**Propeller-driven four-wheel car kit**

**Who and why**
- Pupils aged about 10 and up build a small car that air alone pushes along, and learn about thrust, circuits and friction.
- The buyer is a brand that sells hobby and school kits online. Scratched, broken or ill-fitting pieces come back as returns.
- This is a cheap product, and cost rules most choices.

**The product**
- A free-rolling four-wheel car with an electric propeller and a hand switch. No steering or electronics.
- 20,000 kits a year. Pieces that also suit later kits in the range are welcome.

**Size and mass**
- Built car, propeller turning: at most 115 mm long, 85 mm wide and 100 mm high.
- At most 60 g without cells.

**Power and running**
- Two AA cells (IEC R6, 14.5 mm diameter, 50.5 mm long, 46 g the pair), supplied by the user: 3 V, about 1.5 W running.
- Starts by itself on a smooth, level floor.
- Cells change without tools and without removing any piece.

**Loads**
- A thumb pressing the cells in: 50 N down.
- Knocks on the motor: 15 N sideways and 15 N toward the front.
- A knock on a wheel: 15 N sideways at its centre.

**Building and use**
- Pupils build it with an adult, using small screwdrivers, nut drivers, spanners, a bench block and a soldering iron.
- Pupils can follow the whole circuit by eye on the finished car.
- Indoors, dry, at room temperature.
- A finger that touches a moving part must not be cut.

**Shipping**
- Posted as loose pieces in a bag. Visible faces arrive unscratched.

**Open**
- Processes and suppliers are the designer's choice.

## Design

**How little force there is**

A propeller this size gives only a fraction of a newton, so I begin with drag. With a first guess of 51 g for the car and 46 g for the cells, the floor carries 0.95 N. I assume friction of 0.2 at a 2 mm axle in a 30 mm wheel, and 1% for the tread: 0.95 × (0.2 × 1/15 + 0.01) = 0.022 N. Thin axles and fairly large wheels pay off directly.

At 1.5 W input a small brushed motor of the 130 frame can turn a propeller directly. On these cells I expect 0.6 mN m at 8,800 rpm, or 0.55 W at the shaft. Its line from 2.5 mN m stalled to 12,000 rpm free gives 0.67 mN m at that speed, so motor and propeller match without gears.

For the diameter I compare 50 and 75 mm. At equal shaft power thrust goes with diameter to the power 2/3, so 50 mm gives up a quarter of it. At 75 mm an ideal disc would give 0.147 N, and I count on 0.085 N from blunt moulded blades. That leaves 0.063 N to move 97 g, or 0.65 m/s². A 90 mm propeller would be wider than the 85 mm allowed. At 75 mm the blade reaches 37.5 mm from the centre line and the wheel faces stand at 38 mm, so a wall meets the wheels first, though with nothing to spare when an axle has slid over by its play.

**Layout**

A propeller at the front would blow on the motor and cells and meet every obstacle first. I put it at the rear, pushing, with its stream free behind the car. The shaft is 52.5 mm above the floor, which leaves 15 mm under the blade and puts the top at 90 mm.

The wheels stand 64 mm apart lengthwise. A flat deck, its top at 23 mm, carries the cell holder in front and a small tower for the motor behind. A one-piece moulded chassis would save screws, but it needs a large clear mould and leaves pupils little to build. I choose clear acrylic, laser cut from one 2 mm sheet, for deck, uprights and platform. The circuit shows through it, its masking protects it in the bag, and a new layout for another kit needs no tool.

The deck is 78 × 55 mm. With 50 N at mid-span between the axles, 50 × 64/4 = 800 N mm acts on a section of about 34 mm³ between the holes. That is 24 MPa, against roughly 70 MPa at break. The square corners of the switch window raise it locally, so they need a radius, and the peak there has to be worked out. It also has a rear notch and four spare holes that this car does not use.

**A tower that must not rock**

A knock on the motor acts 29.5 mm above the deck. Lengthwise, the two uprights are plain cantilevers; sideways, they and the platform form a frame. So their 10 mm width runs lengthwise. A forward knock then needs 15 × 29.5/2/4.5 = 49 N of screw tension in each foot. Turned the other way, the foot would have a 1 mm lever and need over 200 N. Sideways, each upright takes 7.5 N. At half its 20 mm height that is 75 N mm on the 1 mm lever, so with the lift of the overturning couple each screw must hold about 90 N.

Each end of an upright has a T-slot with a captive M2 nut. The nut's chamfered face bears on about 2.8 mm² of acrylic, so 100 N gives 35 MPa: these screws want a light hand. They are 8 mm long, because a 5 mm one would stop at least 0.5 mm short of the nut.

The motor has no screw holes. Glue would be messy and final, so a steel strap clamps it to the platform. The strap is DC01, 0.4 mm thick, 0.3 mm lower than the can and 0.1 mm closer at each side. The screws draw it down. I estimate at least 105 N on top and bottom and 50 N at each side; with friction of 0.12, (2 × 105 + 2 × 50) × 0.12 = 37 N holds the motor lengthwise when new. Acrylic creeps, so the grip that remains after months has to be tested. The tower screws sit 25 mm apart, so a straight driver passes the motor and the same two screws hold strap, platform and uprights.

**Running gear**

Four stamped brackets of 0.7 mm DC01 hang under the deck and serve as bearings, with 2.2 mm holes for 2 mm axles. Moulded ABS ears would have to be nearly twice as thick for the same knock. When a wheel is pushed sideways, a hub presses one ear inward: 15 N × 5.65 mm over 9 × 0.7²/6 mm³ is 115 MPa, under the 140 MPa of the softest DC01. Each ear stands 3.1 mm from its screws, which lets a 5.6 mm nut driver past.

The axles are 70 mm lengths of zinc-plated C45 wire. A thumb over one cell, straight above the front axle, puts 50 × (32 + 7.7)/64 = 31 N on one wheel. About 4 mm outside the bracket, that bends the rod to about 160 MPa, which C45 wire stands, as it yields at 340 MPa or more.

Wheels and propeller are black PP mouldings for straight-pull moulds. At 80,000 wheels and as many brackets a year, a mould and a die pay, and strap and propeller can serve other kits. Three crush ribs in each bore take up moulding scatter, so no glue should be needed.

**Circuit**

Holder, motor and switch are bought. All leads come in the bag cut to length and stripped, since the pupils' tools include no cutter or stripper. The red lead runs from cell plus to the motor. One black lead runs from the motor to the switch and another from the switch to cell minus, both through one 3 mm hole in the deck. The switch hangs under the deck with its knob up through a window. It is rated 0.5 A at 50 V; a blocked motor draws 1.6 A, but at 3 V, which keeps no arc alight. Heat is another matter at three times the rated current: the maker must confirm 1.6 A, or a larger switch goes in.

**Building and changing cells**

Screws hang in the deck while the brackets go on one at a time. Switch, holder, uprights and platform follow. The propeller is pressed on the loose motor with the far shaft end on the bench block, since pressing it on in the car would load the strap. Then come motor, strap, axles, wheels and solder.

The platform overhangs the holder by 2.5 mm, so a cell swings in past it. I estimate 0.7 mm between the largest cell and the motor's cap, to be tried with real cells. A thumb ahead of the front axle tips the car, so the other hand must hold it.

**Check against the brief**

- Size: met without the guard. 104.1 mm long to the spinner, 77 mm wide with both axles' play taken up, 90 mm high. With the guard it is to be checked: within 85 mm, the blade tips leave 5 mm at each side for gap and wall.
- Mass: met without guard and fuse by the piece weights, at about 54 g. Those two have 6 g between them and are still to be weighed. The few grams above my first figure add 0.001 N of drag.
- Power: 0.5 A at 3 V is 1.5 W; to be tested.
- Starts by itself: to be tested. The estimate leaves about 0.06 N, before guard and fuse take their share, so carpet or a dirty axle may stop it.
- 50 N on the cells: met on stress for the axles; not shown for the deck until its window corners are rounded and worked out; the wheels and the holder's tray are to be tested. The bare deck would sag under 3 mm, and the tray stiffens it.
- 15 N on a wheel: met for the bracket; the press fit is to be tested.
- 15 N on the motor: to be tested. It rests on friction and screw tension, and sideways is the weaker way.
- Tool-free cell change: to be tested, for the clearance above.
- Visible circuit: partly met. The leads and their terminals show; the contacts inside holder, switch and motor do not. See-through ones would cost more, so the buyer must say before release whether it is enough to follow the leads from terminal to terminal.
- Tools: met with those listed, as the leads come cut and stripped.
- Finger safety: not met. There is no guard and the tips run at 35 m/s; blade edges are 0.6 mm thick and blunt. The propeller needs a guard before release, which will stick out past the wheels and meet a wall before they do; the thrust it costs has to be tested. A hoop round the tips is not enough, because a finger also gets in from the front and from behind. With both faces closed by PP bars of 1.2 × 3 mm, 8 mm apart, I estimate 3.5 g for the bars and 2.2 g for the hoop, which leaves next to nothing of the 6 g for screws and fuse. A PP hoop of 1.2 × 8 mm section also gives about 6 mm when squeezed with 1 N, far more than a 2 mm gap at the tips. So the guard's shape, material and fixing have to be worked out.
- Shipping: masking covers the acrylic; the bag is to be tested.
- Cost: not costed; pieces, tools and packing have to be priced before release.

There is no fuse, and a blocked motor warms by about 0.5 K a second until it is switched off. That can burn a pupil, so before release the red lead needs a resettable fuse that trips when the motor is blocked. Which one has to be worked out. A fuse that holds the running 0.5 A may need 1 A to trip. If it has 1.2 ohm itself, a blocked motor draws only 3/(1.43 + 0.45 + 1.2) = 0.97 A, and the fuse may never trip. In running it would also take about 0.5 V of the 3 V and slow the propeller to about 7,300 rpm, which costs three tenths of the thrust. A tripped fuse gets hot too, so it must sit where no finger reaches it.

Two more weak spots stay open. Friction alone locks the nuts: either a long run shows that they stay tight, or lock nuts with longer screws and deeper slots replace them. The strap also keeps the platform at roughly 19 to 24 MPa for good, and above about 10 MPa acrylic is likely to craze. So the platform needs a thicker sheet with longer screws, or another material, and crazing needs a long test.

design.py (build123d, millimetres) builds the pieces and their assembly, and ends with product, the parts list, where each made piece names the folder of its shop programs. Its other words: bodies: what moves as one, the first standing still; joins: how the copies of a body hold; joints: a tree, each at 0 in the pose drawn; holds_by: the pair that keeps a setting, or hand, or load; flexible: thin and springy; stops: copies that meet at the end of a range; rolls: how it runs on the floor; cables: drawn only; order: each copy with the way it comes from, and how far; show: about six seconds of the product at work; along: threaded on before the wire is fixed; carries: the load of its use; yearly: how many are made in a year; spec: the ratings, loads, sizes and flows of such a product; drives: what moves each axis; tools: tool points with their payload. Part 1 of 2:

FILE: design.py
"""Propeller-driven four-wheel car kit. x runs along the axles, the propeller is at +y and the car rolls toward -y."""

import math

from build123d import *


# Whole car
LENGTH = 94  # over the wheels
WIDTH = 76
HEIGHT = 90  # to the tip of an upright blade
DECK_TOP = 23
WHEEL_D = 30
PROP_D = 75
WHEELBASE = LENGTH - WHEEL_D
AXLE_Z = WHEEL_D / 2
SHAFT_Z = HEIGHT - PROP_D / 2

# Fasteners: M2 cross pan head screws to JIS B 1111, plain nuts to ISO 4032; friction alone locks them
SCREW_D = 2
SCREW_PITCH = 0.4
SCREW_HOLE = 2.2
SHORT_SCREW = 5
TOWER_SCREW = 8  # long enough to pass the nuts in the T-slots
HEAD_D = 3.5
HEAD_H = 1.3
NUT_FLATS = 4
NUT_H = 1.6
SOCKET_D = 5.6  # outside of the 4 mm nut driver that carries a nut to its screw and holds it
PAIR_PITCH = 5  # the two holes in the foot of a bracket or of the strap

# Deck
SHEET = 2  # all acrylic pieces
DECK_L = 78
DECK_W = 55
DECK_R = 4
DECK_UNDER = DECK_TOP - SHEET
NOTCH_W = 12.5
NOTCH_L = 16.5
NOTCH_R = 2
BRACKET_X = 25
SPARE_X = 10.5
SPARE_Y = 4
HOLDER_SCREWS_Y = (-12, -28)
LEAD_HOLE_D = 3
LEAD_HOLE_Y = 14
WINDOW_L = 8
WINDOW_W = 4

# Tower
TOWER_Y = 26
TOWER_PITCH = 25
UPRIGHT_W = 10
UPRIGHT_H = 20
UPRIGHT_R = 0.5
NUT_SEAT = 3.5  # from the end of an upright to the shoulders of its T-slot
NUT_SLOT_W = 4.1  # less than the smallest nut across its corners (4.32), so the slot holds it against the driver
NUT_SLOT_H = 1.8
NUT_SLOT_R = 0.2  # acrylic cracks from sharp corners
SCREW_SLOT_L = 6.6  # 0.6 past the tip of a lower screw
PLATFORM_W = 30
PLATFORM_L = 24
PLATFORM_R = 4
PLATFORM_TOP = DECK_TOP + UPRIGHT_H + SHEET

# Axle bracket
BRACKET_T = 0.7
BRACKET_BEND_R = 0.35
BRACKET_W = 9
BRACKET_IN = 2.5  # foot, inboard of its holes
EAR_INSIDE = SOCKET_D / 2 + 0.3  # from the holes: the nut driver passes the ear, and the flat of the other nut by 0.2
BRACKET_OUT = EAR_INSIDE + BRACKET_T
BRACKET_R = 0.8
AXLE_DROP = DECK_UNDER - AXLE_Z
AXLE_HOLE = 2.2
EAR_HOLE_DROP = 2.9  # spare axle hole, no larger than the other so that it keeps clear of the bend
EAR_SHOULDER = 1.5  # full width down to here
EAR_R = 3.2
EAR_L = 8.6

# Axle
AXLE_D = 2
AXLE_L = 70
AXLE_CHAMFER = 0.3

# Mouldings
HUB_FIT = 0.02  # the bores of wheels and propeller are this much under their rods, and centre them
HUB_GRIP = 0.2  # their crush ribs are this much under, twice the scatter of a moulding, and hold them
HUB_RIBS = 3
HUB_RIB_D = 0.5
HUB_CORE_D = (1.3, 1.1)  # cores a hub beyond the end of its rod
LEAD_IN = 0.3
DRAFT = 1
ROOT_R = 0.4  # inside corners

# Wheel: z from the back of the tyre to the face
WHEEL_W = 9
WHEEL_WALL = 1.2
WHEEL_INSIDE_R = 13.6
WHEEL_DRAFT = 2
TREAD_GROOVES = 72
TREAD_GROOVE_W = 0.5
TREAD_GROOVE_DEPTH = 0.2
TREAD_ROW_W = 1.5
TREAD_STEP = 0.25  # rows step down from the parting line, so the staggered tread leaves a straight-pull mould
TREAD_ROWS = (1, 0, 0, 1, 2)  # steps below the full diameter, from the back
TREAD_W = TREAD_ROW_W * len(TREAD_ROWS)
WHEEL_PARTING = 2 * TREAD_ROW_W
SHOULDER_R = 14.2
SIDEWALL_R = 12.4
RIM_R = 11.8
RIM_GROOVE = 0.4
SIDEWALL_CROWN_R = 5
SPOKES = 6
SPOKE_W = 2.7
SPOKE_WINDOW_R = (5, 9.8)
SPOKE_FILLET = 0.7
PIT_D = 1
PIT_CIRCLE_R = 3.7
CAP_RING_D = (3.2, 4.2)
FACE_MARK_DEPTH = 0.4
RIB_T = 0.8
RIB_H = 2.5
HUB_D = 4.4
END_PLAY = 1  # each axle
WHEEL_BACK_X = WIDTH / 2 - WHEEL_W
HUB_END = BRACKET_X + BRACKET_OUT + END_PLAY / 2 - WHEEL_BACK_X
AXLE_STOP = AXLE_L / 2 - WHEEL_BACK_X
SPOKE_ANGLES = (46, 24)

# Motor, 130 frame (20 x 15 x 25, boss 6.15, shaft 2): z from the front of the can toward the propeller, y up
MOTOR_D = 20
MOTOR_FLATS = 15
CAN_L = 20
CAN_T = 0.6
CAN_R = 1.8
MOTOR_CORNER_R = 2.5
BOSS_D = 6.15
BOSS_H = 1.6
DIMPLE_D = 1.6
CAP_L = 5
CAP_R = 1
CAP_WALL = 1.2
CAP_SPIGOT = 1.5
CAP_BOSS_D = 10
CAP_BOSS_H = 2.2
CAP_BOSS_FLAT = 3.4
CAP_NICK = (3.6, 0.5, 0.5)  # in the edge of the boss's flat
CAP_NOTCH_W = 2.6
CAP_NOTCH_DEPTH = 1.6
CAN_TAB = (1.4, 2.2)  # bent into the notches of the cap
SHAFT_D = 2
SHAFT_OUT = 11.8
SHAFT_BEARING = 2.04
BUSH_D = 4.6
MAGNET_BORE = 13.2
MAGNET_H = 11
MAGNET_Z = (-15, -3)
CLIP_WIRE = 0.6
POLES = 3
CORE_D = 12.6
CORE_Z = (-13, -5)
CORE_HUB_D = 4
CORE_TOOTH = 1.8
CORE_SHOE = 0.9
CORE_SLOT = 1.8
COIL_BUILD = 1.4
COIL_R = (2.2, 4.7)
COMMUTATOR_D = 3.6
COMMUTATOR_Z = (-23, -18)
SEGMENT_T = 0.3
ROTOR_END_PLAY = 0.1
THRUST_WASHER = (4, 0.4)  # diameter and thickness; nylon, as the rear one lies on the ends of the segments
BRUSH_T = 0.2
BRUSH_W = 1.8
BRUSH_Z = -21.7
TAG_L = 2.8  # from the keeper to the solder eye
TAG_ANGLE = 25
TAG_HOLE = 1
KEEPER = (9.5, 0.7, 3)
SOLDER_D = 2
MOTOR_Y = TOWER_Y + (CAN_L + CAP_L) / 2
MOTOR_END = -(CAN_L + CAP_L + CAP_BOSS_H)

# Motor strap: z from the platform. Strap and platform spring together and clamp the can; friction alone holds the motor lengthwise.
STRAP_T = 0.4  # thin, so that it sets to the can on the first tightening and spares the acrylic platform
STRAP_BEND_R = 0.3
STRAP_W = 10
STRAP_SPAN = 30
STRAP_R = 0.8
STRAP_DRAW = 0.3  # lower than the can by more than a stamping strays; the screws draw it down
STRAP_PINCH = 0.1
STRAP_CROWN = 13.6  # flat on top, inside
STRAP_SHOULDER = 45  # slope of the two shoulders
STRAP_Y = TOWER_Y - PAIR_PITCH / 2

# Propeller: z from the plane of the blades toward the nose
PROP_Y = 49.8
PROP_ANGLE = 34
PROP_PITCH = 42  # right-handed
BLADE_STEEPEST = 50
BLADE_EDGE = 0.6  # blunt, as the propeller has no guard
BLADE_TIP_R = 0.6
BLADE = (  # radius, width seen along the shaft, thickness
    (1.5, 2.8, 1.6),
    (6, 3.4, 1.5),
    (10.5, 5.9, 1.3),
    (15, 8.6, 1.2),
    (19.5, 10.1, 1.1),
    (24, 10.6, 1.1),
    (28.5, 10.2, 1),
    (33, 9, 1),
    (PROP_D / 2, 7, 1),
)
PROP_HUB_D = 4.4
PROP_HUB_BACK = 6.5
SHAFT_STOP = MOTOR_Y + SHAFT_OUT - PROP_Y
SPINNER_D = 7.5  # moulded in one with the blades
SPINNER_BASE = -2.5
SPINNER_TIP = 7.3
SPINNER_WAIST = (6, 3)  # diameter and z
SPINNER_LAND = 1.2  # flat on the tip, for the gate
SPINNER_DRAFT = 2
SPINNER_CORE_END = 5.5
SPINNER_NOTCH_X = (2.4, 4)  # a notch behind each blade, from the axis
SPINNER_NOTCH_W = 3.6
SHUT_OFF = 3  # draft of the notch's sides, where steel shuts on steel

# Cell holder for two IEC R6 (AA) cells, 14.5 x 50.5: origin under the middle of its floor
HOLDER_L = 57
HOLDER_W = 31.5
HOLDER_H = 15.5
HOLDER_R = 5.5
HOLDER_END = 1.4
HOLDER_EDGE_R = 0.4
HOLDER_FLOOR = 1.2
HOLDER_Y = HOLDER_SCREWS_Y[0]
BAY_X = 7.7
BAY_Z = 8.4
BAY_D = 14.6
HOLDER_CLIP_Y = (8.3, 24)
HOLDER_CLIP_TOP = 14.2
HOLDER_CLIP_R = 1.2
HOLDER_RECESS = (7, 0.9)
HOLDER_SLIT = (1.2, 8)
HOLDER_HOLES = (16, 7.5, 0, -7.5)  # from the first screw
EJECTOR_MARK = (4.4, 0.1)
EJECTOR_PITCH = (10, 40)
DIVIDER_T = 0.8
DIVIDER_Y = (11.5, -11.5)  # from the first screw
DIVIDER = (3.6, 6.5)
END_DIVIDER = (5.5, 13)
EYELET_D = 2.6
EYELET_BORE = 1.6
EYELET_HEAD = (4.2, 0.4)
EYELET_SPLITS = 3  # in its rolled head
EYELET_SPLIT = (0.6, 0.3)
CONTACT = (5, 0.4)
LUG = (4.6, 0.3)  # the ring that an eyelet holds down
SPRING_WIRE = 0.5
SPRING_D = (7.6, 5.8)
SPRING_FREE = 12
SPRING_TURNS = 5
LEAD_PORT = (6.3, 3.3, 2.4, 4.6)  # x, z, width and height of the red lead's slot in the rear wall
HOLDER_INSIDE = HOLDER_L / 2 - HOLDER_END

# Slide switch, SS-12F15 pattern: origin on the face that lies under the deck
SWITCH_X = -20.5
SWITCH_Y = -8
SWITCH_L = 10.6
SWITCH_W = 5.6
SWITCH_H = 5
SWITCH_T = 0.4
SWITCH_EARS = 19
SWITCH_EAR_W = 4
SWITCH_EAR_R = 1.2
SWITCH_PITCH = 15
SWITCH_BASE_T = 1
SWITCH_TRAVEL = 3
KNOB = 3
KNOB_H = 7.5
SLIDER = (6, 4.6, 2.4)
SLIDER_PLAY = 0.05
BRIDGE_PRELOAD = 0.2
PIN = (1.6, 0.4, 2.6)

LEAD_D = 1.3
CELLS_KG = 0.046  # the payload: two alkaline cells, which the user supplies

ON_FLOOR = (Align.CENTER, Align.CENTER, Align.MIN)
HANGING = (Align.CENTER, Align.CENTER, Align.MAX)
SIDES = (-1, 1)
AXLES_Y = (-WHEELBASE / 2, WHEELBASE / 2)
BRACKET_HOLES = [(s * BRACKET_X, y + e * PAIR_PITCH / 2) for y in AXLES_Y for s in SIDES for e in SIDES]
SWITCH_HOLES = [(SWITCH_X, SWITCH_Y + e * SWITCH_PITCH / 2) for e in SIDES]
HOLDER_SCREWS = [(0, y) for y in HOLDER_SCREWS_Y]
TOWER_HOLES = [(s * TOWER_PITCH / 2, TOWER_Y) for s in SIDES]


def tan(degrees):
    return math.tan(math.radians(degrees))


# ---------------------------------------------------------------- acrylic pieces


def make_deck():
    with BuildPart() as deck:
        with BuildSketch() as outline:
            Rectangle(DECK_W, DECK_L)
            with Locations((0, (DECK_L - NOTCH_L) / 2)):
                Rectangle(NOTCH_W, NOTCH_L, mode=Mode.SUBTRACT)
            fillet(outline.vertices().group_by(Axis.Y)[1], NOTCH_R)
            levels = outline.vertices().group_by(Axis.Y)
            fillet(levels[0] + levels[-1], DECK_R)
        extrude(amount=SHEET)
        with BuildSketch():
            with Locations(*BRACKET_HOLES, *SWITCH_HOLES, *HOLDER_SCREWS, *TOWER_HOLES):
                Circle(SCREW_HOLE / 2)
            with Locations((0, SPARE_Y)), GridLocations(2 * SPARE_X, PAIR_PITCH, 2, 2):
                Circle(SCREW_HOLE / 2)
            with Locations((SWITCH_X, LEAD_HOLE_Y)):
                Circle(LEAD_HOLE_D / 2)
            with Locations((SWITCH_X, SWITCH_Y)):
                Rectangle(WINDOW_W, WINDOW_L)
        extrude(amount=SHEET, mode=Mode.SUBTRACT)
    return deck.part


def make_upright():
    with BuildPart() as upright:
        with BuildSketch():
            RectangleRounded(UPRIGHT_W, UPRIGHT_H, UPRIGHT_R)
            for end in SIDES:  # a T-slot for a screw and its nut
                with Locations((0, end * UPRIGHT_H / 2)):
                    RectangleRounded(SCREW_HOLE, 2 * SCREW_SLOT_L, UPRIGHT_R, mode=Mode.SUBTRACT)
                with Locations((0, end * (UPRIGHT_H / 2 - NUT_SEAT - NUT_SLOT_H / 2))):
                    RectangleRounded(NUT_SLOT_W, NUT_SLOT_H, NUT_SLOT_R, mode=Mode.SUBTRACT)
        extrude(amount=SHEET)
    return upright.part


def make_platform():
    with BuildPart() as platform:
        with BuildSketch():
            RectangleRounded(PLATFORM_W, PLATFORM_L, PLATFORM_R)
            with GridLocations(TOWER_PITCH, 0, 2, 1):
                Circle(SCREW_HOLE / 2, mode=Mode.SUBTRACT)
        extrude(amount=SHEET)
    return platform.part


# ---------------------------------------------------------------- steel pieces


def ear_tangent():
    """Where a flank of the bracket's ear runs into its round tip."""
    centre = Vector(0, EAR_R - EAR_L)
    reach = Vector(BRACKET_W / 2, -EAR_SHOULDER) - centre
    turn = math.atan2(reach.Y, reach.X) - math.acos(EAR_R / reach.length)
    return centre + Vector(math.cos(turn), math.sin(turn)) * EAR_R


def ear_outline():
    """The ear, hanging from y = 0: straight shoulders that taper to a round tip."""
    half, touch = BRACKET_W / 2, ear_tangent()
    with BuildSketch() as ear:
        with BuildLine():
            tip = ThreePointArc((-touch.X, touch.Y), (0, -EAR_L), touch)
            Polyline(tip @ 1, (half, -EAR_SHOULDER), (half, 0), (-half, 0), (-half, -EAR_SHOULDER), tip @ 0)
        make_face()
    return ear.sketch


def make_bracket():
    """Origin between the two screw holes, on the face that lies under the deck; the ear hangs at +x."""
    with BuildPart() as bracket:
        with BuildSketch(Plane.XZ) as section:
            Polygon((-BRACKET_IN, 0), (-BRACKET_IN, -BRACKET_T), (EAR_INSIDE, -BRACKET_T), (EAR_INSIDE, -EAR_L), (BRACKET_OUT, -EAR_L), (BRACKET_OUT, 0), align=None)
            fillet(section.vertices().sort_by_distance((EAR_INSIDE, -BRACKET_T))[0], BRACKET_BEND_R)
            fillet(section.vertices().sort_by_distance((BRACKET_OUT, 0))[0], BRACKET_BEND_R + BRACKET_T)
        extrude(amount=BRACKET_W / 2, both=True)
        with BuildSketch(Plane.YZ):
            add(ear_outline())
            with Locations((0, -AXLE_DROP), (0, -EAR_HOLE_DROP)):
                Circle(AXLE_HOLE / 2, mode=Mode.SUBTRACT)
        extrude(amount=BRACKET_W, both=True, mode=Mode.INTERSECT)
        fillet(bracket.edges().filter_by(Axis.Z).group_by(Axis.X)[0], BRACKET_R)
        with GridLocations(0, PAIR_PITCH, 1, 2):
            Hole(SCREW_HOLE / 2, BRACKET_T)
    return bracket.part


def strap_line():
    """Corners of the middle of the strap's sheet, (x, z), from the centre of the crown to the end of a foot."""
    top = MOTOR_FLATS - STRAP_DRAW + STRAP_T / 2
    side = (MOTOR_D + STRAP_T) / 2 - STRAP_PINCH
    crown = STRAP_CROWN / 2 + STRAP_T / 2 * tan(STRAP_SHOULDER / 2)
    return [(0, top), (crown, top), (side, top - (side - crown) * tan(STRAP_SHOULDER)), (side, STRAP_T / 2), (STRAP_SPAN / 2, STRAP_T / 2)]


def make_strap():
    half = strap_line()[1:]
    with BuildPart() as strap:
        with BuildLine(Plane.XZ) as middle:
            FilletPolyline(*[(-x, z) for x, z in reversed(half)], *half, radius=STRAP_BEND_R + STRAP_T / 2)
        with BuildSketch(Plane.YZ.offset(-STRAP_SPAN / 2)), Locations((0, STRAP_T / 2)):
            Rectangle(STRAP_W, STRAP_T)
        sweep(path=middle.wire())
        corners = strap.edges().filter_by(Axis.Z).group_by(Axis.X)
        fillet(corners[0] + corners[-1], STRAP_R)
        with GridLocations(TOWER_PITCH, PAIR_PITCH, 2, 2):
            Hole(SCREW_HOLE / 2, 2 * STRAP_T)
    return strap.part


def make_axle():
    with BuildPart() as axle:
        Cylinder(AXLE_D / 2, AXLE_L)
        chamfer(axle.edges().filter_by(GeomType.CIRCLE), AXLE_CHAMFER)
    return axle.part


# ---------------------------------------------------------------- mouldings


def hub_bore(rod, mouth, floor):
    """The bore that grips a rod of that diameter, along z: round crush ribs and a lead-in."""
    radius = (rod - HUB_FIT) / 2
    with BuildPart() as bore:
        with BuildSketch(Plane.XY.offset(mouth)):
            Circle(radius)
            with PolarLocations((rod - HUB_GRIP + HUB_RIB_D) / 2, HUB_RIBS, 90):
                Circle(HUB_RIB_D / 2, mode=Mode.SUBTRACT)
        extrude(amount=floor - mouth)
        with Locations((0, 0, mouth)):
            Cone(radius + LEAD_IN, radius - LEAD_IN, 2 * LEAD_IN, align=ON_FLOOR)
    return bore.part


def groove_section():
    """The vee of a groove, pointing to -x, with the tyre's surface at x = 0."""
    with BuildSketch() as vee:
        Polygon((-TREAD_GROOVE_DEPTH, 0), (TREAD_GROOVE_DEPTH, -TREAD_GROOVE_W), (TREAD_GROOVE_DEPTH, TREAD_GROOVE_W), align=None)
    return vee.sketch


def tread_rows():
    """Each row of the tread as (radius, z) at its back and its front edge; it is drafted away from the parting line."""
    rows = []
    for row, steps in enumerate(TREAD_ROWS):
        radius, back, front = WHEEL_D / 2 - steps * TREAD_STEP, row * TREAD_ROW_W, (row + 1) * TREAD_ROW_W
        drafted = radius - TREAD_ROW_W * tan(DRAFT)
        rows.append(((drafted, back), (radius, front)) if back < WHEEL_PARTING else ((radius, back), (drafted, front)))
    return rows


def make_wheel():
    under_face = WHEEL_W - WHEEL_WALL
    groove_floor = WHEEL_W - RIM_GROOVE
    hub_r = HUB_D / 2 - (under_face - HUB_END) * tan(DRAFT)
    knee = (WHEEL_INSIDE_R - (under_face - WHEEL_WALL) * tan(WHEEL_DRAFT), under_face - WHEEL_WALL)
    hub_root, rim_root = (HUB_D / 2, under_face), (RIM_R - RIM_GROOVE, under_face)
    rows = tread_rows()
    with BuildPart() as wheel:
        # face, sidewall, tread, hollow back and hub
        with BuildSketch(Plane.XZ) as section:
            with BuildLine():
                sidewall = RadiusArc((SHOULDER_R, TREAD_W), (SIDEWALL_R, WHEEL_W - RIM_GROOVE / 2), -SIDEWALL_CROWN_R)
                Polyline(
                    sidewall @ 1, (SIDEWALL_R, groove_floor), (RIM_R, groove_floor), (RIM_R, WHEEL_W), (0, WHEEL_W),
                    (0, HUB_END), (hub_r, HUB_END), hub_root, rim_root, knee, (WHEEL_INSIDE_R, 0),
                    *dict.fromkeys(corner for row in rows for corner in row), sidewall @ 0,
                )
            make_face()
            fillet([section.vertices().sort_by_distance(corner)[0] for corner in (hub_root, rim_root, knee)], ROOT_R)
        revolve()
        # a rib behind each spoke
        with BuildPart(mode=Mode.PRIVATE) as rib:
            with BuildSketch(Plane.YZ.offset(hub_r - LEAD_IN)) as tee:
                root, tip = RIB_T / 2, RIB_T / 2 - RIB_H * tan(DRAFT)
                flange, sunk = root + 1.5 * ROOT_R, under_face + ROOT_R / 8  # its root blends into the spoke
                half = [(tip, under_face - RIB_H), (root, sunk), (flange, sunk), (flange, sunk + ROOT_R / 8)]
                Polygon(*half, *[(-y, z) for y, z in reversed(half)], align=None)
                fillet(tee.vertices().sort_by_distance((0, sunk))[:2], ROOT_R)
            extrude(amount=WHEEL_INSIDE_R - hub_r)
        with PolarLocations(0, SPOKES):
            add(rib.part)
        # the bore ends at a stop for the axle, and the hub is cored beyond it
        add(hub_bore(AXLE_D, HUB_END, AXLE_STOP), mode=Mode.SUBTRACT)
        with Locations((0, 0, AXLE_STOP)):
            Cone(HUB_CORE_D[0] / 2, HUB_CORE_D[1] / 2, under_face - AXLE_STOP, align=ON_FLOOR, mode=Mode.SUBTRACT)
        # windows between the spokes
        with BuildSketch(Plane.XY.offset(WHEEL_W)) as windows:
            Circle(SPOKE_WINDOW_R[1])
            Circle(SPOKE_WINDOW_R[0], mode=Mode.SUBTRACT)
            with PolarLocations(0, SPOKES // 2, angular_range=180):
                Rectangle(WHEEL_D, SPOKE_W, mode=Mode.SUBTRACT)
            fillet(windows.vertices(), SPOKE_FILLET)
        extrude(amount=-WHEEL_WALL, mode=Mode.SUBTRACT)
        # mock bolt holes and the ring round the hub cap
        with BuildSketch(Plane.XY.offset(WHEEL_W)):
            Circle(CAP_RING_D[1] / 2)
            Circle(CAP_RING_D[0] / 2, mode=Mode.SUBTRACT)
            with PolarLocations(PIT_CIRCLE_R, SPOKES, 180 / SPOKES):
                Circle(PIT_D / 2)
        extrude(amount=-FACE_MARK_DEPTH, mode=Mode.SUBTRACT)
        # one groove across each row, staggered by half a block, and one sipe in the shoulder; then all round
        with BuildPart(mode=Mode.PRIVATE) as grooves:
            for row, edges in enumerate(rows):
                turn = (row % 2 + 0.5) * 180 / TREAD_GROOVES
                high, low = (Vector(r, 0, z).rotate(Axis.Z, turn) for r, z in sorted(edges, reverse=True))
                with BuildSketch(Location(high, (0, 0, turn))):
                    add(groove_section())
                extrude(amount=TREAD_ROW_W + TREAD_STEP / 5, dir=(low - high).normalized())
            middle, way = (Plane.XZ.from_local_coords(v) for v in (sidewall @ 0.5, sidewall % 0.5))
            with BuildSketch(Plane(middle, x_dir=(way.Z, 0, -way.X), z_dir=way)):
                add(groove_section())
            extrude(amount=WHEEL_WALL, both=True)
        with PolarLocations(0, TREAD_GROOVES):
            add(grooves.part.solids(), mode=Mode.SUBTRACT)
    return wheel.part


def blade_slope(radius):
    """Rise of the blade along the shaft for each millimetre across it."""
    return min(PROP_PITCH / (2 * math.pi * radius), tan(BLADE_STEEPEST))


def behind_blade(radius, width):
    """The section across x from a blade's chord back to the spinner's base, drafted at both sides."""
    y, z = width / 2, width / 2 * blade_slope(radius)
    with BuildSketch() as wedge:
        Polygon((-y - (-z - SPINNER_BASE) * tan(SHUT_OFF), SPINNER_BASE), (y + (z - SPINNER_BASE) * tan(SHUT_OFF), SPINNER_BASE), (y, z), (-y, -z), align=None)
    return wedge.sketch


def spinner_notch():
    """The room behind the root of the blade at +x, which a straight-pull mould needs."""
    with BuildPart() as notch:
        with BuildSketch(Plane.YZ):
            add(behind_blade(SPINNER_D / 2, SPINNER_NOTCH_W))
        extrude(amount=SPINNER_NOTCH_X[1])
        split(bisect_by=Plane((SPINNER_NOTCH_X[0], 0, SPINNER_BASE), z_dir=(1, 0, -tan(SPINNER_DRAFT))))
    return notch.part


def make_propeller():
    hub = PROP_HUB_D / 2
    with BuildPart() as propeller:
        # spinner and hub
        with BuildSketch(Plane.XZ) as section:
            with BuildLine():
                skin = Spline((SPINNER_D / 2, SPINNER_BASE), (SPINNER_WAIST[0] / 2, SPINNER_WAIST[1]), (SPINNER_LAND / 2, SPINNER_TIP),
                              tangents=((-tan(SPINNER_DRAFT), 1), (-1, 0.4)), tangent_scalars=(1, 0.8))
                Polyline(skin @ 1, (0, SPINNER_TIP), (0, -PROP_HUB_BACK), (hub - (PROP_HUB_BACK + SPINNER_BASE) * tan(DRAFT), -PROP_HUB_BACK), (hub, SPINNER_BASE), skin @ 0)
            make_face()
            fillet(section.vertices().sort_by_distance((hub, SPINNER_BASE))[0], ROOT_R / 4)
        revolve()
        with PolarLocations(0, 2):
            add(spinner_notch(), mode=Mode.SUBTRACT)
        # blades
        with BuildPart(mode=Mode.PRIVATE) as blade:
            for radius, width, thick in BLADE:
                slope = blade_slope(radius)
                y, z = width / 2, width / 2 * slope
                belly, edge = (t / 2 * math.hypot(1, slope) for t in (thick, BLADE_EDGE))
                with BuildSketch(Plane.YZ.offset(radius)):
                    with BuildLine():
                        back = Spline((-y, edge - z), (0, belly), (y, z + edge))
                        face = Spline((y, z - edge), (0, -belly), (-y, -z - edge))
                        Line(back @ 1, face @ 0)
                        Line(face @ 1, back @ 0)
                    make_face()
            loft()
            fillet(blade.faces().sort_by(Axis.X)[-1].edges().sort_by(SortBy.LENGTH)[:2], BLADE_TIP_R)
        with PolarLocations(0, 2):
            add(blade.part)
        # the bore ends at a stop for the shaft, and the spinner is cored beyond it
        add(hub_bore(SHAFT_D, -PROP_HUB_BACK, SHAFT_STOP), mode=Mode.SUBTRACT)
        with Locations((0, 0, SHAFT_STOP)):
            Cone(HUB_CORE_D[0] / 2, HUB_CORE_D[1] / 2, SPINNER_CORE_END - SHAFT_STOP, align=ON_FLOOR, mode=Mode.SUBTRACT)
    return propeller.part


# ---------------------------------------------------------------- bought: 130 motor


def motor_section(inset=0):
    with BuildSketch() as section:
        Circle(MOTOR_D / 2 - inset)
        Rectangle(2 * MOTOR_D, MOTOR_FLATS - 2 * inset, mode=Mode.INTERSECT)
        fillet([v for v in section.vertices() if abs(v.Y) > 1], MOTOR_CORNER_R - inset)
    return section.sketch


def make_motor_can():
    with BuildPart() as can:
        extrude(motor_section(), -CAN_L)
        fillet(can.faces().sort_by(Axis.Z)[-1].edges(), CAN_R)
        Cylinder(BOSS_D / 2, BOSS_H, align=ON_FLOOR)
        with BuildPart(mode=Mode.SUBTRACT) as room:
            with BuildSketch(Plane.XY.offset(-CAN_T)):
                add(motor_section(CAN_T))
            extrude(amount=-CAN_L)
            fillet(room.faces().sort_by(Axis.Z)[-1].edges(), CAN_R - CAN_T)
        Hole(BUSH_D / 2)
        for side in SIDES:
            # a dimple that stops the magnet, and a tab bent into the notch of the cap
            with Locations((side * (MOTOR_D / 2 + DIMPLE_D / 4), 0, MAGNET_Z[1])):
                Sphere(DIMPLE_D / 2, mode=Mode.SUBTRACT)
            with Locations((side * (MOTOR_D - CAP_NOTCH_DEPTH) / 2, 0, -CAN_L)):
                Box(*CAN_TAB, CAN_T, align=HANGING)
    return can.part


def make_motor_bush():
    with BuildPart() as bush:
        with Locations((0, 0, BOSS_H)):
            Cylinder(BUSH_D / 2, BOSS_H + CAN_T + THRUST_WASHER[1], align=HANGING)
        Hole(SHAFT_BEARING / 2)
    return bush.part


def make_motor_magnet():
    with BuildPart() as magnet:
        with BuildSketch(Plane.XY.offset(MAGNET_Z[0])):
            Circle(MOTOR_D / 2 - CAN_T)
            Circle(MAGNET_BORE / 2, mode=Mode.SUBTRACT)
            Rectangle(MOTOR_D / 2, MAGNET_H, align=(Align.MIN, Align.CENTER), mode=Mode.INTERSECT)
            with Locations((MAGNET_BORE / 3, 0)):
                Rectangle(MOTOR_D / 2, MOTOR_D, align=(Align.MIN, Align.CENTER), mode=Mode.INTERSECT)
        extrude(amount=MAGNET_Z[1] - MAGNET_Z[0])
    return magnet.part


def make_motor_clip():
    """A hairpin of spring wire that wedges the magnets apart."""
    x, y = MAGNET_BORE / 3 - CLIP_WIRE / 2, MAGNET_H / 2 + CLIP_WIRE / 4
    with BuildPart() as clip:
        with BuildLine(Plane.XZ.offset(-y)) as hairpin:
            FilletPolyline((-x, MAGNET_Z[0]), (-x, MAGNET_Z[1]), (x, MAGNET_Z[1]), (x, MAGNET_Z[0]), radius=2 * CLIP_WIRE)
        with BuildSketch(Plane.XY.offset(MAGNET_Z[0])), Locations((-x, y)):
            Circle(CLIP_WIRE / 2)
        sweep(path=hairpin.wire())
    return clip.part


def make_motor_cap():
    back = -CAN_L - CAP_L
    with BuildPart() as cap:
        with BuildSketch(Plane.XY.offset(-CAN_L)):
            add(motor_section())
        extrude(amount=-CAP_L)
        fillet(cap.faces().sort_by(Axis.Z)[0].edges(), CAP_R)
        with BuildSketch(Plane.XY.offset(-CAN_L)):
            add(motor_section(CAN_T))
        extrude(amount=CAP_SPIGOT)
        with BuildSketch(Plane.XY.offset(back)):
            Circle(CAP_BOSS_D / 2)
            with Locations((0, CAP_BOSS_FLAT)):
                Rectangle(CAP_BOSS_D, CAP_BOSS_D, align=(Align.CENTER, Align.MIN), mode=Mode.SUBTRACT)
        extrude(amount=-CAP_BOSS_H)
        fillet(cap.faces().sort_by(Axis.Z)[0].edges(), CAN_T / 2)
        with Locations((0, CAP_BOSS_FLAT, MOTOR_END)):
            Box(*CAP_NICK, align=(Align.CENTER, Align.MAX, Align.MIN), mode=Mode.SUBTRACT)
        # brush chamber, rear bearing, notches for the can's tabs and slits for the brushes
        with BuildSketch(Plane.XY.offset(back + CAP_WALL)):
            add(motor_section(CAN_T + CAP_WALL))
        extrude(amount=CAP_L + CAP_SPIGOT, mode=Mode.SUBTRACT)
        Hole(SHAFT_BEARING / 2, -2 * MOTOR_END)
        with Locations((0, 0, -CAN_L)), GridLocations(MOTOR_D, 0, 2, 1):
            Box(2 * CAP_NOTCH_DEPTH, CAP_NOTCH_W, CAP_L, align=HANGING, mode=Mode.SUBTRACT)
        with Locations((0, MOTOR_FLATS / 2, BRUSH_Z)), GridLocations(COMMUTATOR_D + BRUSH_T, 0, 2, 1):
            Box(BRUSH_T, MOTOR_FLATS / 2, BRUSH_W, mode=Mode.SUBTRACT)
    return cap.part


TAG = Pos(KEEPER[0] / 2, MOTOR_FLATS / 2, 0) * Rot(0, 0, TAG_ANGLE) * Pos(TAG_L, BRUSH_T / 2, 0)  # the solder eye, on its brush


def tag_outline():
    with BuildSketch() as tag:
        Rectangle(TAG_L, BRUSH_W, align=(Align.MAX, Align.CENTER))
        Circle(TAG_HOLE)
        Circle(TAG_HOLE / 2, mode=Mode.SUBTRACT)
    return tag.sketch


def make_motor_brush():
    """A leaf on the commutator that comes up through the cap and ends in a solder tag; z from the middle of the strip."""
    x, top = COMMUTATOR_D / 2, MOTOR_FLATS / 2
    with BuildPart() as brush:
        with Locations((x, top, 0)):
            Box(BRUSH_T, top + x, BRUSH_W, align=(Align.MIN, Align.MAX, Align.CENTER))
            Box(KEEPER[0] / 2 - x, BRUSH_T, BRUSH_W, align=(Align.MIN, Align.MIN, Align.CENTER))
        with BuildSketch(TAG * Plane.XZ.location):
            add(tag_outline())
        extrude(amount=BRUSH_T / 2, both=True)
    return brush.part


def make_solder():
    """The bead that holds a lead on a tag of the motor or a lug of the switch."""
    with BuildPart() as bead:
        Sphere(SOLDER_D / 2, arc_size1=0, align=ON_FLOOR)
    return bead.part


def make_motor_keeper():
    with BuildPart() as keeper:
        with Locations((0, MOTOR_FLATS / 2, BRUSH_Z)):
            Box(KEEPER[0] - BRUSH_T, *KEEPER[1:], align=(Align.CENTER, Align.MIN, Align.CENTER))
            Box(KEEPER[0], BRUSH_T, BRUSH_W, align=(Align.CENTER, Align.MIN, Align.CENTER), mode=Mode.SUBTRACT)
    return keeper.part


def make_motor_shaft():
    with BuildPart() as shaft:
        with Locations((0, 0, SHAFT_OUT)):
            Cylinder(SHAFT_D / 2, SHAFT_OUT - MOTOR_END, align=HANGING)
        chamfer(shaft.edges().filter_by(GeomType.CIRCLE), AXLE_CHAMFER)
    return shaft.part


def make_motor_core():
    with BuildPart() as core:
        with BuildSketch(Plane.XY.offset(CORE_Z[0])):
            Circle(CORE_D / 2)
            Circle(CORE_D / 2 - CORE_SHOE, mode=Mode.SUBTRACT)
            with PolarLocations(CORE_D / 2, POLES, 180 / POLES):
                Rectangle(4 * CORE_SHOE, CORE_SLOT, mode=Mode.SUBTRACT)
            with PolarLocations(0, POLES):
                Rectangle((CORE_D - CORE_SHOE) / 2, CORE_TOOTH, align=(Align.MIN, Align.CENTER))
            Circle(CORE_HUB_D / 2)
            Circle(SHAFT_D / 2, mode=Mode.SUBTRACT)
        extrude(amount=CORE_Z[1] - CORE_Z[0])
    return core.part


def make_motor_coil():
    stack = CORE_Z[1] - CORE_Z[0]
    with BuildPart() as coil:
        with BuildSketch(Plane.YZ.offset(COIL_R[0])), Locations((0, sum(CORE_Z) / 2)):
            RectangleRounded(CORE_TOOTH + 2 * COIL_BUILD, stack + 2 * COIL_BUILD, COIL_BUILD)
            Rectangle(CORE_TOOTH, stack, mode=Mode.SUBTRACT)
        extrude(amount=COIL_R[1] - COIL_R[0])
    return coil.part


def make_motor_sleeve():
    """The insulating body of the commutator, with a flange behind the coils."""
    with BuildPart() as sleeve:
        with Locations((0, 0, COMMUTATOR_Z[0])):
            Cylinder(COMMUTATOR_D / 2 - SEGMENT_T, CORE_Z[0] - COMMUTATOR_Z[0], align=ON_FLOOR)
        with Locations((0, 0, COMMUTATOR_Z[1])):
            Cylinder(COMMUTATOR_D - SEGMENT_T, CAP_WALL, align=ON_FLOOR)
        Hole(SHAFT_D / 2, -2 * MOTOR_END)
    return sleeve.part


def make_motor_commutator():
    with BuildPart() as segments:
        with BuildSketch(Plane.XY.offset(COMMUTATOR_Z[0])):
            Circle(COMMUTATOR_D / 2)
            Circle(COMMUTATOR_D / 2 - SEGMENT_T, mode=Mode.SUBTRACT)
            with PolarLocations(COMMUTATOR_D / 2, POLES):
                Rectangle(4 * SEGMENT_T, SEGMENT_T, mode=Mode.SUBTRACT)
        extrude(amount=COMMUTATOR_Z[1] - COMMUTATOR_Z[0])
    return segments.part


def make_motor_washer():
    with BuildPart() as washer:
        Cylinder(THRUST_WASHER[0] / 2, THRUST_WASHER[1], align=ON_FLOOR)
        Hole(SHAFT_D / 2)
    return washer.part


# ---------------------------------------------------------------- bought: cell holder


def make_holder_tray():
    first_screw, second_screw = (y - HOLDER_Y for y in HOLDER_SCREWS_Y)
    with BuildPart() as tray:
        # floor and side walls, cut down to four curved clips and hollowed to the cells
        with BuildSketch(Plane.XZ):
            Rectangle(HOLDER_W, BAY_Z, align=(Align.CENTER, Align.MIN))
            with Locations((0, BAY_Z)):
                SlotOverall(HOLDER_W, HOLDER_W - 2 * BAY_X)
        extrude(amount=HOLDER_INSIDE, both=True)
        with BuildSketch(Plane.YZ) as side:
            Rectangle(HOLDER_L, HOLDER_CLIP_TOP, align=(Align.CENTER, Align.MIN))
            gaps = ((-HOLDER_INSIDE, -HOLDER_CLIP_Y[1]), (-HOLDER_CLIP_Y[0], HOLDER_CLIP_Y[0]), (HOLDER_CLIP_Y[1], HOLDER_INSIDE))
            for start, stop in gaps:
                with Locations((start, BAY_Z)):
                    Rectangle(stop - start, HOLDER_H, align=(Align.MIN, Align.MIN), mode=Mode.SUBTRACT)
            low, high = side.vertices().group_by(Axis.Y)[1:]
            fillet(low + high.sort_by(Axis.X)[2:-2], HOLDER_CLIP_R)
        extrude(amount=HOLDER_W, both=True, mode=Mode.INTERSECT)
        with BuildSketch(Plane.XZ):
            with Locations((0, BAY_Z)):
                SlotCenterToCenter(2 * BAY_X, BAY_D)
            Rectangle(2 * HOLDER_W, 2 * HOLDER_FLOOR, mode=Mode.SUBTRACT)
            with Locations((0, BAY_Z)), GridLocations(2 * BAY_X, 0, 2, 1):
                Circle(BAY_D / 2)
        extrude(amount=HOLDER_INSIDE, both=True, mode=Mode.SUBTRACT)
        # end walls, each with two recessed rivet holes and a slit
        for end in SIDES:
            outside = Plane.XZ.offset(end * HOLDER_L / 2)
            with BuildPart() as wall:
                with BuildSketch(outside) as outline:
                    Rectangle(HOLDER_W, HOLDER_H, align=(Align.CENTER, Align.MIN))
                    fillet(outline.vertices().group_by(Axis.Y)[-1], HOLDER_R)
                extrude(amount=-end * HOLDER_END)
                fillet(wall.faces().sort_by_distance(outside.origin + (0, 0, BAY_Z))[0].edges().sort_by(Axis.Z)[1:], HOLDER_EDGE_R)
            with BuildSketch(outside), Locations((0, BAY_Z)), GridLocations(2 * BAY_X, 0, 2, 1):
                Circle(HOLDER_RECESS[0] / 2)
            extrude(amount=-end * HOLDER_RECESS[1], mode=Mode.SUBTRACT)
            with BuildSketch(outside), Locations((0, BAY_Z)):
                Rectangle(*HOLDER_SLIT)
                with GridLocations(2 * BAY_X, 0, 2, 1):
                    Circle(EYELET_D / 2)
            extrude(amount=-end * HOLDER_END, mode=Mode.SUBTRACT)
        # dividers between the bays
        with Locations(*[(0, first_screw + y, HOLDER_FLOOR) for y in DIVIDER_Y]):
            Box(DIVIDER_T, DIVIDER[0], DIVIDER[1] - HOLDER_FLOOR, align=ON_FLOOR)
        with BuildSketch(Plane.YZ) as divider:
            with Locations((HOLDER_INSIDE, HOLDER_FLOOR)):
                Rectangle(END_DIVIDER[0], END_DIVIDER[1] - HOLDER_FLOOR, align=(Align.MAX, Align.MIN))
            fillet(divider.vertices().group_by(Axis.Y)[-1].sort_by(Axis.X)[0], END_DIVIDER[0] / 2)
        extrude(amount=DIVIDER_T / 2, both=True)
        # a bridge behind the front slit keeps the series link against the wall
        with Locations((0, -HOLDER_INSIDE, BAY_Z)):
            Box(DIVIDER_T, HOLDER_END, HOLDER_SLIT[1] + 2 * DIVIDER_T, align=(Align.CENTER, Align.MIN, Align.CENTER))
            Box(DIVIDER_T, SPRING_WIRE, SPRING_WIRE, align=(Align.CENTER, Align.MIN, Align.CENTER), mode=Mode.SUBTRACT)
        # marks of the ejector pins
        with Locations((0, 0, HOLDER_FLOOR)), GridLocations(*EJECTOR_PITCH, 2, 2):
            Cylinder(EJECTOR_MARK[0] / 2, EJECTOR_MARK[1], align=HANGING, mode=Mode.SUBTRACT)
        # screw holes, and the way out for the red lead
        with BuildSketch():
            with Locations(*[(0, first_screw + y) for y in HOLDER_HOLES]):
                Circle(SCREW_HOLE / 2)
            with Locations((0, second_screw)):
                SlotOverall(2 * SCREW_HOLE, SCREW_HOLE, rotation=90)
        extrude(amount=HOLDER_FLOOR, mode=Mode.SUBTRACT)
        with BuildSketch(Plane.XZ.offset(-HOLDER_L / 2)), Locations(LEAD_PORT[:2]):
            Rectangle(*LEAD_PORT[2:])
        extrude(amount=HOLDER_END, mode=Mode.SUBTRACT)
    return tray.part


def make_holder_eyelet():
    """Rivets a lug to an end wall and is the contact for a cell's plus; z from the wall's inner face, into the bay."""
    web = HOLDER_END - HOLDER_RECESS[1]
    with BuildPart() as eyelet:
        with Locations((0, 0, -web)):
            Cylinder(EYELET_HEAD[0] / 2, EYELET_HEAD[1], align=HANGING)
            Cylinder(EYELET_D / 2, web + LUG[1], align=ON_FLOOR)
        with Locations((0, 0, LUG[1])):
            Cylinder(CONTACT[0] / 2, CONTACT[1], align=ON_FLOOR)
        Hole(EYELET_BORE / 2)
        for face in (0, -1):
            fillet(eyelet.faces().sort_by(Axis.Z)[face].edges(), LUG[1])
        with Locations((0, 0, -web)), PolarLocations(EYELET_HEAD[0] / 2, EYELET_SPLITS, 90):
            Box(*EYELET_SPLIT, EYELET_HEAD[1], align=(Align.MAX, Align.CENTER, Align.MAX), mode=Mode.SUBTRACT)
    return eyelet.part


def holder_lug(x, reach):
    """A ring for the eyelet at x, with a tail of that length toward -x (+x if negative)."""
    with BuildPart() as lug:
        with BuildSketch(), Locations((x, 0)):
            Circle(LUG[0] / 2)
            with Locations((-reach / 2, 0)):
                Rectangle(abs(reach), SPRING_WIRE)
            Circle(EYELET_D / 2, mode=Mode.SUBTRACT)
        extrude(amount=LUG[1])
    return lug.part


def holder_spring(eyelet_x):
    """A conical contact spring at its free length, whose tail is riveted at eyelet_x; z from the end wall. It closes to under 3."""
    wide, narrow = ((d - SPRING_WIRE) / 2 for d in SPRING_D)
    rise = SPRING_FREE - SPRING_WIRE
    with BuildPart() as spring:
        with BuildLine() as coil:
            Helix(rise / SPRING_TURNS, rise, wide, center=(0, 0, SPRING_WIRE / 2), cone_angle=-math.degrees(math.atan((wide - narrow) / rise)))
        with BuildSketch(Plane(coil.line @ 0, z_dir=coil.line % 0)):
            Circle(SPRING_WIRE / 2)
        sweep(is_frenet=True)
        with Locations((wide, 0, 0)):  # the knee between coil and tail
            Cylinder(SPRING_WIRE * 0.8, SPRING_WIRE * 1.2, align=ON_FLOOR)
        add(holder_lug(eyelet_x, eyelet_x - wide))
    return spring.part


def make_holder_minus_spring():
    return holder_spring(0)


def make_holder_link_spring():
    """Its tail runs along the front wall to the plus contact of the other bay and puts the cells in series."""
    return holder_spring(2 * BAY_X)


def make_holder_plus_lug():
    return holder_lug(0, -SPRING_D[0] / 2)


# ---------------------------------------------------------------- bought: slide switch


def make_switch_frame():
    with BuildPart() as frame:
        Box(SWITCH_W, SWITCH_L, SWITCH_H - SWITCH_BASE_T, align=HANGING)
        with Locations((0, 0, -SWITCH_T)):
            Box(SWITCH_W - 2 * SWITCH_T, SWITCH_L - 2 * SWITCH_T, SWITCH_H, align=HANGING, mode=Mode.SUBTRACT)
        with BuildSketch():
            RectangleRounded(SWITCH_EAR_W, SWITCH_EARS, SWITCH_EAR_R)
            with GridLocations(0, SWITCH_PITCH, 1, 2):
                Circle(SCREW_HOLE / 2, mode=Mode.SUBTRACT)
        extrude(amount=-SWITCH_T)
        Box(KNOB + 4 * SLIDER_PLAY, KNOB + SWITCH_TRAVEL, SWITCH_T, align=HANGING, mode=Mode.SUBTRACT)
        # four claws that hold the base
        with Locations((0, 0, SWITCH_BASE_T - SWITCH_H)), GridLocations(SWITCH_W - SWITCH_T, 2 * SWITCH_TRAVEL, 2, 2):
            Box(SWITCH_T, PIN[0], SWITCH_BASE_T + SWITCH_T, align=HANGING)
    return frame.part


def make_switch_base():
    with BuildPart() as base:
        with BuildSketch(Plane.XY.offset(-SWITCH_H)):
            Rectangle(SWITCH_W, SWITCH_L)
            with GridLocations(SWITCH_W - SWITCH_T, 2 * SWITCH_TRAVEL, 2, 2):
                Rectangle(SWITCH_T, PIN[0], mode=Mode.SUBTRACT)
            with GridLocations(0, SWITCH_TRAVEL, 1, 3):
                Rectangle(*PIN[:2], mode=Mode.SUBTRACT)
        extrude(amount=SWITCH_BASE_T)
    return base.part


def make_switch_pin():
    """A fixed contact with its solder lug; z from the underside of the base."""
    with BuildPart() as pin:
        with Locations((0, 0, SWITCH_BASE_T)):
            Box(*PIN[:2], PIN[2] + SWITCH_BASE_T, align=HANGING)
            Box(PIN[0], PIN[0], SWITCH_T, align=ON_FLOOR)
        with Locations((0, 0, TAG_HOLE - PIN[2])):
            Cylinder(TAG_HOLE / 2, PIN[0], rotation=(90, 0, 0), mode=Mode.SUBTRACT)
    return pin.part


def make_switch_slider():
    with BuildPart() as slider:
        with Locations((0, 0, -SWITCH_T - SLIDER_PLAY)):
            Box(SLIDER[1], SLIDER[0], SLIDER[2], align=HANGING)
            Box(KNOB, KNOB, KNOB_H + SWITCH_T, align=ON_FLOOR)
        with Locations(slider.faces().sort_by(Axis.Z)[-1].center()), GridLocations(0, KNOB / 3, 1, 2):
            Cylinder(KNOB / 12, KNOB, rotation=(0, 90, 0), mode=Mode.SUBTRACT)  # finger grooves
    return slider.part


def make_switch_bridge():
    """The sprung leaf under the slider that joins two neighbouring contacts."""
    top, bottom = -SWITCH_T - SLIDER_PLAY - SLIDER[2], SWITCH_BASE_T + SWITCH_T - SWITCH_H - BRIDGE_PRELOAD
    with BuildPart() as bridge:
        with BuildSketch(Plane.YZ):
            foot, toe, crown = SWITCH_TRAVEL / 3, SWITCH_TRAVEL * 0.9, SWITCH_TRAVEL / 6
            under = [(-toe, bottom), (-foot, bottom), (-crown, top - BRUSH_T), (crown, top - BRUSH_T), (foot, bottom), (toe, bottom)]
            Polygon(*under, *[(y, z + BRUSH_T) for y, z in reversed(under)], align=None)
        extrude(amount=PIN[0] / 2, both=True)
    return bridge.part


# ---------------------------------------------------------------- bought: fasteners


def make_screw(length=SHORT_SCREW):
    with BuildPart() as screw:
        Cylinder(HEAD_D / 2, HEAD_H, align=ON_FLOOR)
        fillet(screw.edges().sort_by(Axis.Z)[-1], HEAD_H * 0.7)
        Cylinder(SCREW_D / 2, length, align=HANGING)
        chamfer(screw.edges().sort_by(Axis.Z)[0], SCREW_PITCH / 2)
        for plane in (Plane.XZ, Plane.YZ):  # cross recess
            with BuildSketch(plane), Locations((0, HEAD_H)):
                Trapezoid(SCREW_HOLE, HEAD_H * 0.8, 55, rotation=180, align=(Align.CENTER, Align.MIN))
            extrude(amount=SCREW_D / 8, both=True, mode=Mode.SUBTRACT)
    return screw.part


def make_tower_screw():
    return make_screw(TOWER_SCREW)


def make_nut():
    with BuildPart() as nut:
        with BuildSketch():
            RegularPolygon(NUT_FLATS / 2, 6, major_radius=False)
        extrude(amount=NUT_H)
        with BuildSketch(Plane.XZ):
            seat, bevel = 0.95 * NUT_FLATS / 2, tan(30)
            Polygon((SCREW_D / 2, 0), (seat, 0), (seat + 1, bevel), (seat + 1, NUT_H - bevel), (seat, NUT_H), (SCREW_D / 2, NUT_H), align=None)
        revolve(mode=Mode.INTERSECT)
    return nut.part


# ---------------------------------------------------------------- assembly

MOTOR = Location(Plane((0, MOTOR_Y, SHAFT_Z), x_dir=(-1, 0, 0), z_dir=(0, 1, 0)))
ROTOR = MOTOR * Rot(0, 0, 90 + PROP_ANGLE)
PROPELLER = ROTOR * Pos(0, 0, PROP_Y - MOTOR_Y)
BRUSHES = [MOTOR * Pos(0, 0, BRUSH_Z) * Rot(0, turn, 0) for turn in (0, 180)]
HOLDER = Pos(0, HOLDER_Y, DECK_TOP)
SWITCH = Pos(SWITCH_X, SWITCH_Y, DECK_UNDER)
KNOB_OFF = SWITCH * Pos(0, -SWITCH_TRAVEL / 2, 0)
LUGS_Y = (SWITCH_Y, SWITCH_Y + SWITCH_TRAVEL)  # the common terminal and the rear one; the front one is spare
LUG_Z = DECK_UNDER - SWITCH_H - PIN[2] + TAG_HOLE
FLIP = Rot(180, 0, 0)


def bay_end(side, end):
    """Where a contact sits: the bay on that side, at the rear (1) or front (-1) wall, z into the bay."""
    return HOLDER * Location(Plane((side * BAY_X, end * HOLDER_INSIDE, BAY_Z), x_dir=(-side, 0, 0), z_dir=(0, -end, 0)))

if __name__ == "__main__":
    upright, bracket, axle, wheel = make_upright(), make_bracket(), make_axle(), make_wheel()
    magnet, brush, coil, washer, solder = make_motor_magnet(), make_motor_brush(), make_motor_coil(), make_motor_washer(), make_solder()
    eyelet, pin = make_holder_eyelet(), make_switch_pin()
    screw, tower_screw, nut = make_screw(), make_tower_screw(), make_nut()
    assembly = Compound(children=[
        Pos(0, 0, DECK_UNDER) * make_deck(),  # Deck-1
        *[Pos(x - SHEET / 2, y, DECK_TOP + UPRIGHT_H / 2) * Plane.YZ.location * upright for x, y in TOWER_HOLES],  # Upright
        Pos(0, TOWER_Y, PLATFORM_TOP - SHEET) * make_platform(),  # Platform-1
        Pos(0, STRAP_Y, PLATFORM_TOP) * make_strap(),  # Motor strap-1
        *[Pos(s * BRACKET_X, y, DECK_UNDER) * Rot(0, 0, 90 - 90 * s) * bracket for y in AXLES_Y for s in SIDES],  # Axle bracket
        *[Pos(0, y, AXLE_Z) * Rot(0, 90, 0) * axle for y in AXLES_Y],  # Axle
        *[Pos(s * WHEEL_BACK_X, y, AXLE_Z) * Rot(turn, 90 * s, 0) * wheel for y, turn in zip(AXLES_Y, SPOKE_ANGLES) for s in SIDES],  # Wheel
        PROPELLER * make_propeller(),  # Propeller-1
        MOTOR * make_motor_can(),  # Motor can-1
        MOTOR * make_motor_bush(),  # Motor bush-1
        *[MOTOR * Rot(0, 0, turn) * magnet for turn in (0, 180)],  # Motor magnet
        MOTOR * make_motor_clip(),  # Motor magnet clip-1
        MOTOR * make_motor_cap(),  # Motor end cap-1
        *[place * brush for place in BRUSHES],  # Motor brush terminal
        *[place * TAG * Pos(0, BRUSH_T / 2, 0) * Rot(-90, 0, 0) * solder for place in BRUSHES],  # Solder bead
        MOTOR * make_motor_keeper(),  # Motor brush keeper-1
        ROTOR * make_motor_shaft(),  # Motor shaft-1
        ROTOR * make_motor_core(),  # Motor core-1
        *[ROTOR * Rot(0, 0, k * 360 / POLES) * coil for k in range(POLES)],  # Motor coil
        ROTOR * make_motor_sleeve(),  # Motor commutator sleeve-1
        ROTOR * make_motor_commutator(),  # Motor commutator-1
        *[ROTOR * Pos(0, 0, z - THRUST_WASHER[1]) * washer for z in (-CAN_T - THRUST_WASHER[1] - ROTOR_END_PLAY, COMMUTATOR_Z[0])],  # Motor thrust washer
        HOLDER * make_holder_tray(),  # Holder tray-1
        *[bay_end(side, end) * eyelet for side, end in ((1, 1), (-1, 1), (-1, -1))],  # Holder eyelet
        bay_end(-1, 1) * make_holder_minus_spring(),  # Holder minus spring-1
        bay_end(1, -1) * make_holder_link_spring(),  # Holder link spring-1
        bay_end(1, 1) * Rot(0, 0, 70) * make_holder_plus_lug(),  # Holder plus lug-1
        SWITCH * make_switch_frame(),  # Switch frame-1
        SWITCH * make_switch_base(),  # Switch base-1
        *[SWITCH * Pos(0, k * SWITCH_TRAVEL, -SWITCH_H) * pin for k in (-1, 0, 1)],  # Switch terminal
        KNOB_OFF * make_switch_slider(),  # Switch slider-1
        KNOB_OFF * make_switch_bridge(),  # Switch bridge-1
        *[Pos(SWITCH_X, y + e * PIN[1] / 2, LUG_Z) * Rot(-90 * e, 0, 0) * solder for y, e in zip(LUGS_Y, SIDES)],  # Solder bead
        *[Pos(x, y, DECK_TOP) * screw for x, y in BRACKET_HOLES + SWITCH_HOLES],  # Screw
        *[Pos(x, y, DECK_TOP + HOLDER_FLOOR) * screw for x, y in HOLDER_SCREWS],  # Screw
        *[Pos(x, y, DECK_UNDER) * FLIP * tower_screw for x, y in TOWER_HOLES],  # Tower screw
        *[Pos(x, y, PLATFORM_TOP + STRAP_T) * tower_screw for x, y in TOWER_HOLES],  # Tower screw
        *[Pos(x, y, DECK_UNDER - BRACKET_T - NUT_H) * nut for x, y in BRACKET_HOLES],  # Nut
        *[Pos(x, y, DECK_UNDER - SWITCH_T - NUT_H) * nut for x, y in SWITCH_HOLES],  # Nut
        *[Pos(x, y, DECK_UNDER - NUT_H) * nut for x, y in HOLDER_SCREWS],  # Nut
        *[Pos(x, y, z) * nut for z in (DECK_TOP + NUT_SEAT, DECK_TOP + UPRIGHT_H - NUT_SEAT - NUT_H) for x, y in TOWER_HOLES],  # Nut
    ])


# ---------------------------------------------------------------- product

MOTOR_NAME = "brushed DC motor, 130 frame, long shaft, 3 V, 12000 rpm free, 2.1 A stalled"
HOLDER_NAME = "battery holder 2 x AA, 57 x 31.5 x 15.5, leads, 3 V"
SWITCH_NAME = "slide switch SPDT SS-12F15 with ears, 3 mm travel, 0.5 A 50 V DC"


def copies(name, *numbers):
    return [f"{name}-{n}" for n in numbers]


def span(name, first, last):
    return copies(name, *range(first, last + 1))


def bought_screw(length, grams):
    return {"bought": f"cross pan head screw JIS B1111 M2x{length}", "material": "steel", "finish": "nickel", "grams": grams,
            "threads": [{"male": True, "d": SCREW_D, "pitch": SCREW_PITCH, "from": [0, 0, 0], "to": [0, 0, -length]}]}


MOTOR_FIXED = ["Motor can-1", "Motor bush-1", *span("Motor magnet", 1, 2), "Motor magnet clip-1", "Motor end cap-1", *span("Motor brush terminal", 1, 2), "Motor brush keeper-1"]
ARMATURE = ["Motor shaft-1", "Motor core-1", *span("Motor coil", 1, 3), "Motor commutator sleeve-1", "Motor commutator-1", *span("Motor thrust washer", 1, 2)]
HOLDER_PARTS = ["Holder tray-1", *span("Holder eyelet", 1, 3), "Holder minus spring-1", "Holder link spring-1", "Holder plus lug-1"]
SWITCH_FIXED = ["Switch frame-1", "Switch base-1", *span("Switch terminal", 1, 3)]
SWITCH_MOVING = ["Switch slider-1", "Switch bridge-1"]
UP, DOWN, LEFT, RIGHT, FRONT, REAR = [0, 0, 1], [0, 0, -1], [-1, 0, 0], [1, 0, 0], [0, -1, 0], [0, 1, 0]

# Leads: points along each, with its heading there
BLACK_TAG, RED_TAG = (tuple((place * TAG).position) for place in BRUSHES)
PLUS, MINUS = (bay_end(side, 1).position for side in (1, -1))
ABREAST = 0.7  # the two black leads in the deck's hole, from its middle
RED_LEAD = [
    (tuple(PLUS + (-1, -0.7, -2.7)), (-0.15, 0.15, -1)),
    ((5.7, 18.4, 25.1), (-0.15, 1, 0)),
    ((4, 22.1, 29.2), (-0.25, 0.1, 1)),
    ((4.8, 20.3, 34.6), (0.55, -0.5, 0.65)),
    ((9, 18.4, 37.2), (1, -0.15, 0.4)),
    ((16, 18.2, 40.5), (0.7, 0, 0.7)),
    ((17.7, 18.1, 46.2), (-0.2, -0.05, 1)),
    ((13.7, 17.5, 54.2), (-0.55, -0.05, 0.8)),
    (RED_TAG, (-0.75, -0.1, 0.65)),
]
MOTOR_LEAD = [
    (BLACK_TAG, (-0.7, 0, -0.7)),
    ((-15.7, 15.6, 50.2), (-0.45, -0.12, -0.9)),
    ((-18.3, 14.4, 42), (-0.2, -0.1, -1)),
    ((SWITCH_X + ABREAST, LEAD_HOLE_Y, DECK_TOP + 2), DOWN),
    ((SWITCH_X + ABREAST, LEAD_HOLE_Y, DECK_UNDER), DOWN),
    ((SWITCH_X + ABREAST, 9.5, 14.8), (0, -0.9, -0.45)),
    ((SWITCH_X + ABREAST, 2.5, 13), (0, -1, 0)),
    ((SWITCH_X, LUGS_Y[1], LUG_Z), (-0.1, -1, 0.2)),
]
HOLDER_LEAD = [
    (tuple(MINUS + (0, HOLDER_END - HOLDER_RECESS[1] + EYELET_HEAD[1], 0)), (0.5, 1, -0.3)),
    ((-3.3, 20.8, 33), (0.35, 0.4, 0.85)),
    ((-5.4, 20.5, 38.7), (-0.8, -0.35, 0.45)),
    ((-11, 18.5, 39), (-1, -0.25, -0.1)),
    ((-16.7, 17, 37.2), (-0.8, -0.25, -0.55)),
    ((-20.7, 14.9, 31), (-0.25, -0.2, -1)),
    ((SWITCH_X - ABREAST, LEAD_HOLE_Y, DECK_TOP + 1), DOWN),
    ((SWITCH_X - ABREAST, LEAD_HOLE_Y, DECK_UNDER), DOWN),
    ((-21.7, 9.5, 14.5), (-0.1, -0.9, -0.45)),
    ((-23.6, -1, 12.5), (-0.1, -1, 0)),
    ((SWITCH_X - PIN[0] / 2, LUGS_Y[0], LUG_Z), (0.7, -0.6, 0.35)),
]


def lead(finish, way):
    return {"d": LEAD_D, "finish": finish, "through": [["chassis", list(point), list(heading)] for point, heading in way]}


product = {
    "name": "Propeller-driven four-wheel car kit",
    "yearly": 20000,
    "pieces": {
        "Deck": {"folder": "deck", "material": "acrylic", "finish": "clear"},
        "Upright": {"folder": "upright", "material": "acrylic", "finish": "clear"},
        "Platform": {"folder": "platform", "material": "acrylic", "finish": "clear"},
        "Motor strap": {"folder": "strap", "material": "steel DC01", "finish": "nickel", "flexible": True},
        "Axle bracket": {"folder": "bracket", "material": "steel DC01", "finish": "zinc steel"},
        "Axle": {"folder": "axle", "material": "steel C45", "finish": "zinc steel"},
        "Wheel": {"folder": "wheel", "material": "PP", "finish": "black plastic"},
        "Propeller": {"folder": "propeller", "material": "PP", "finish": "black plastic"},
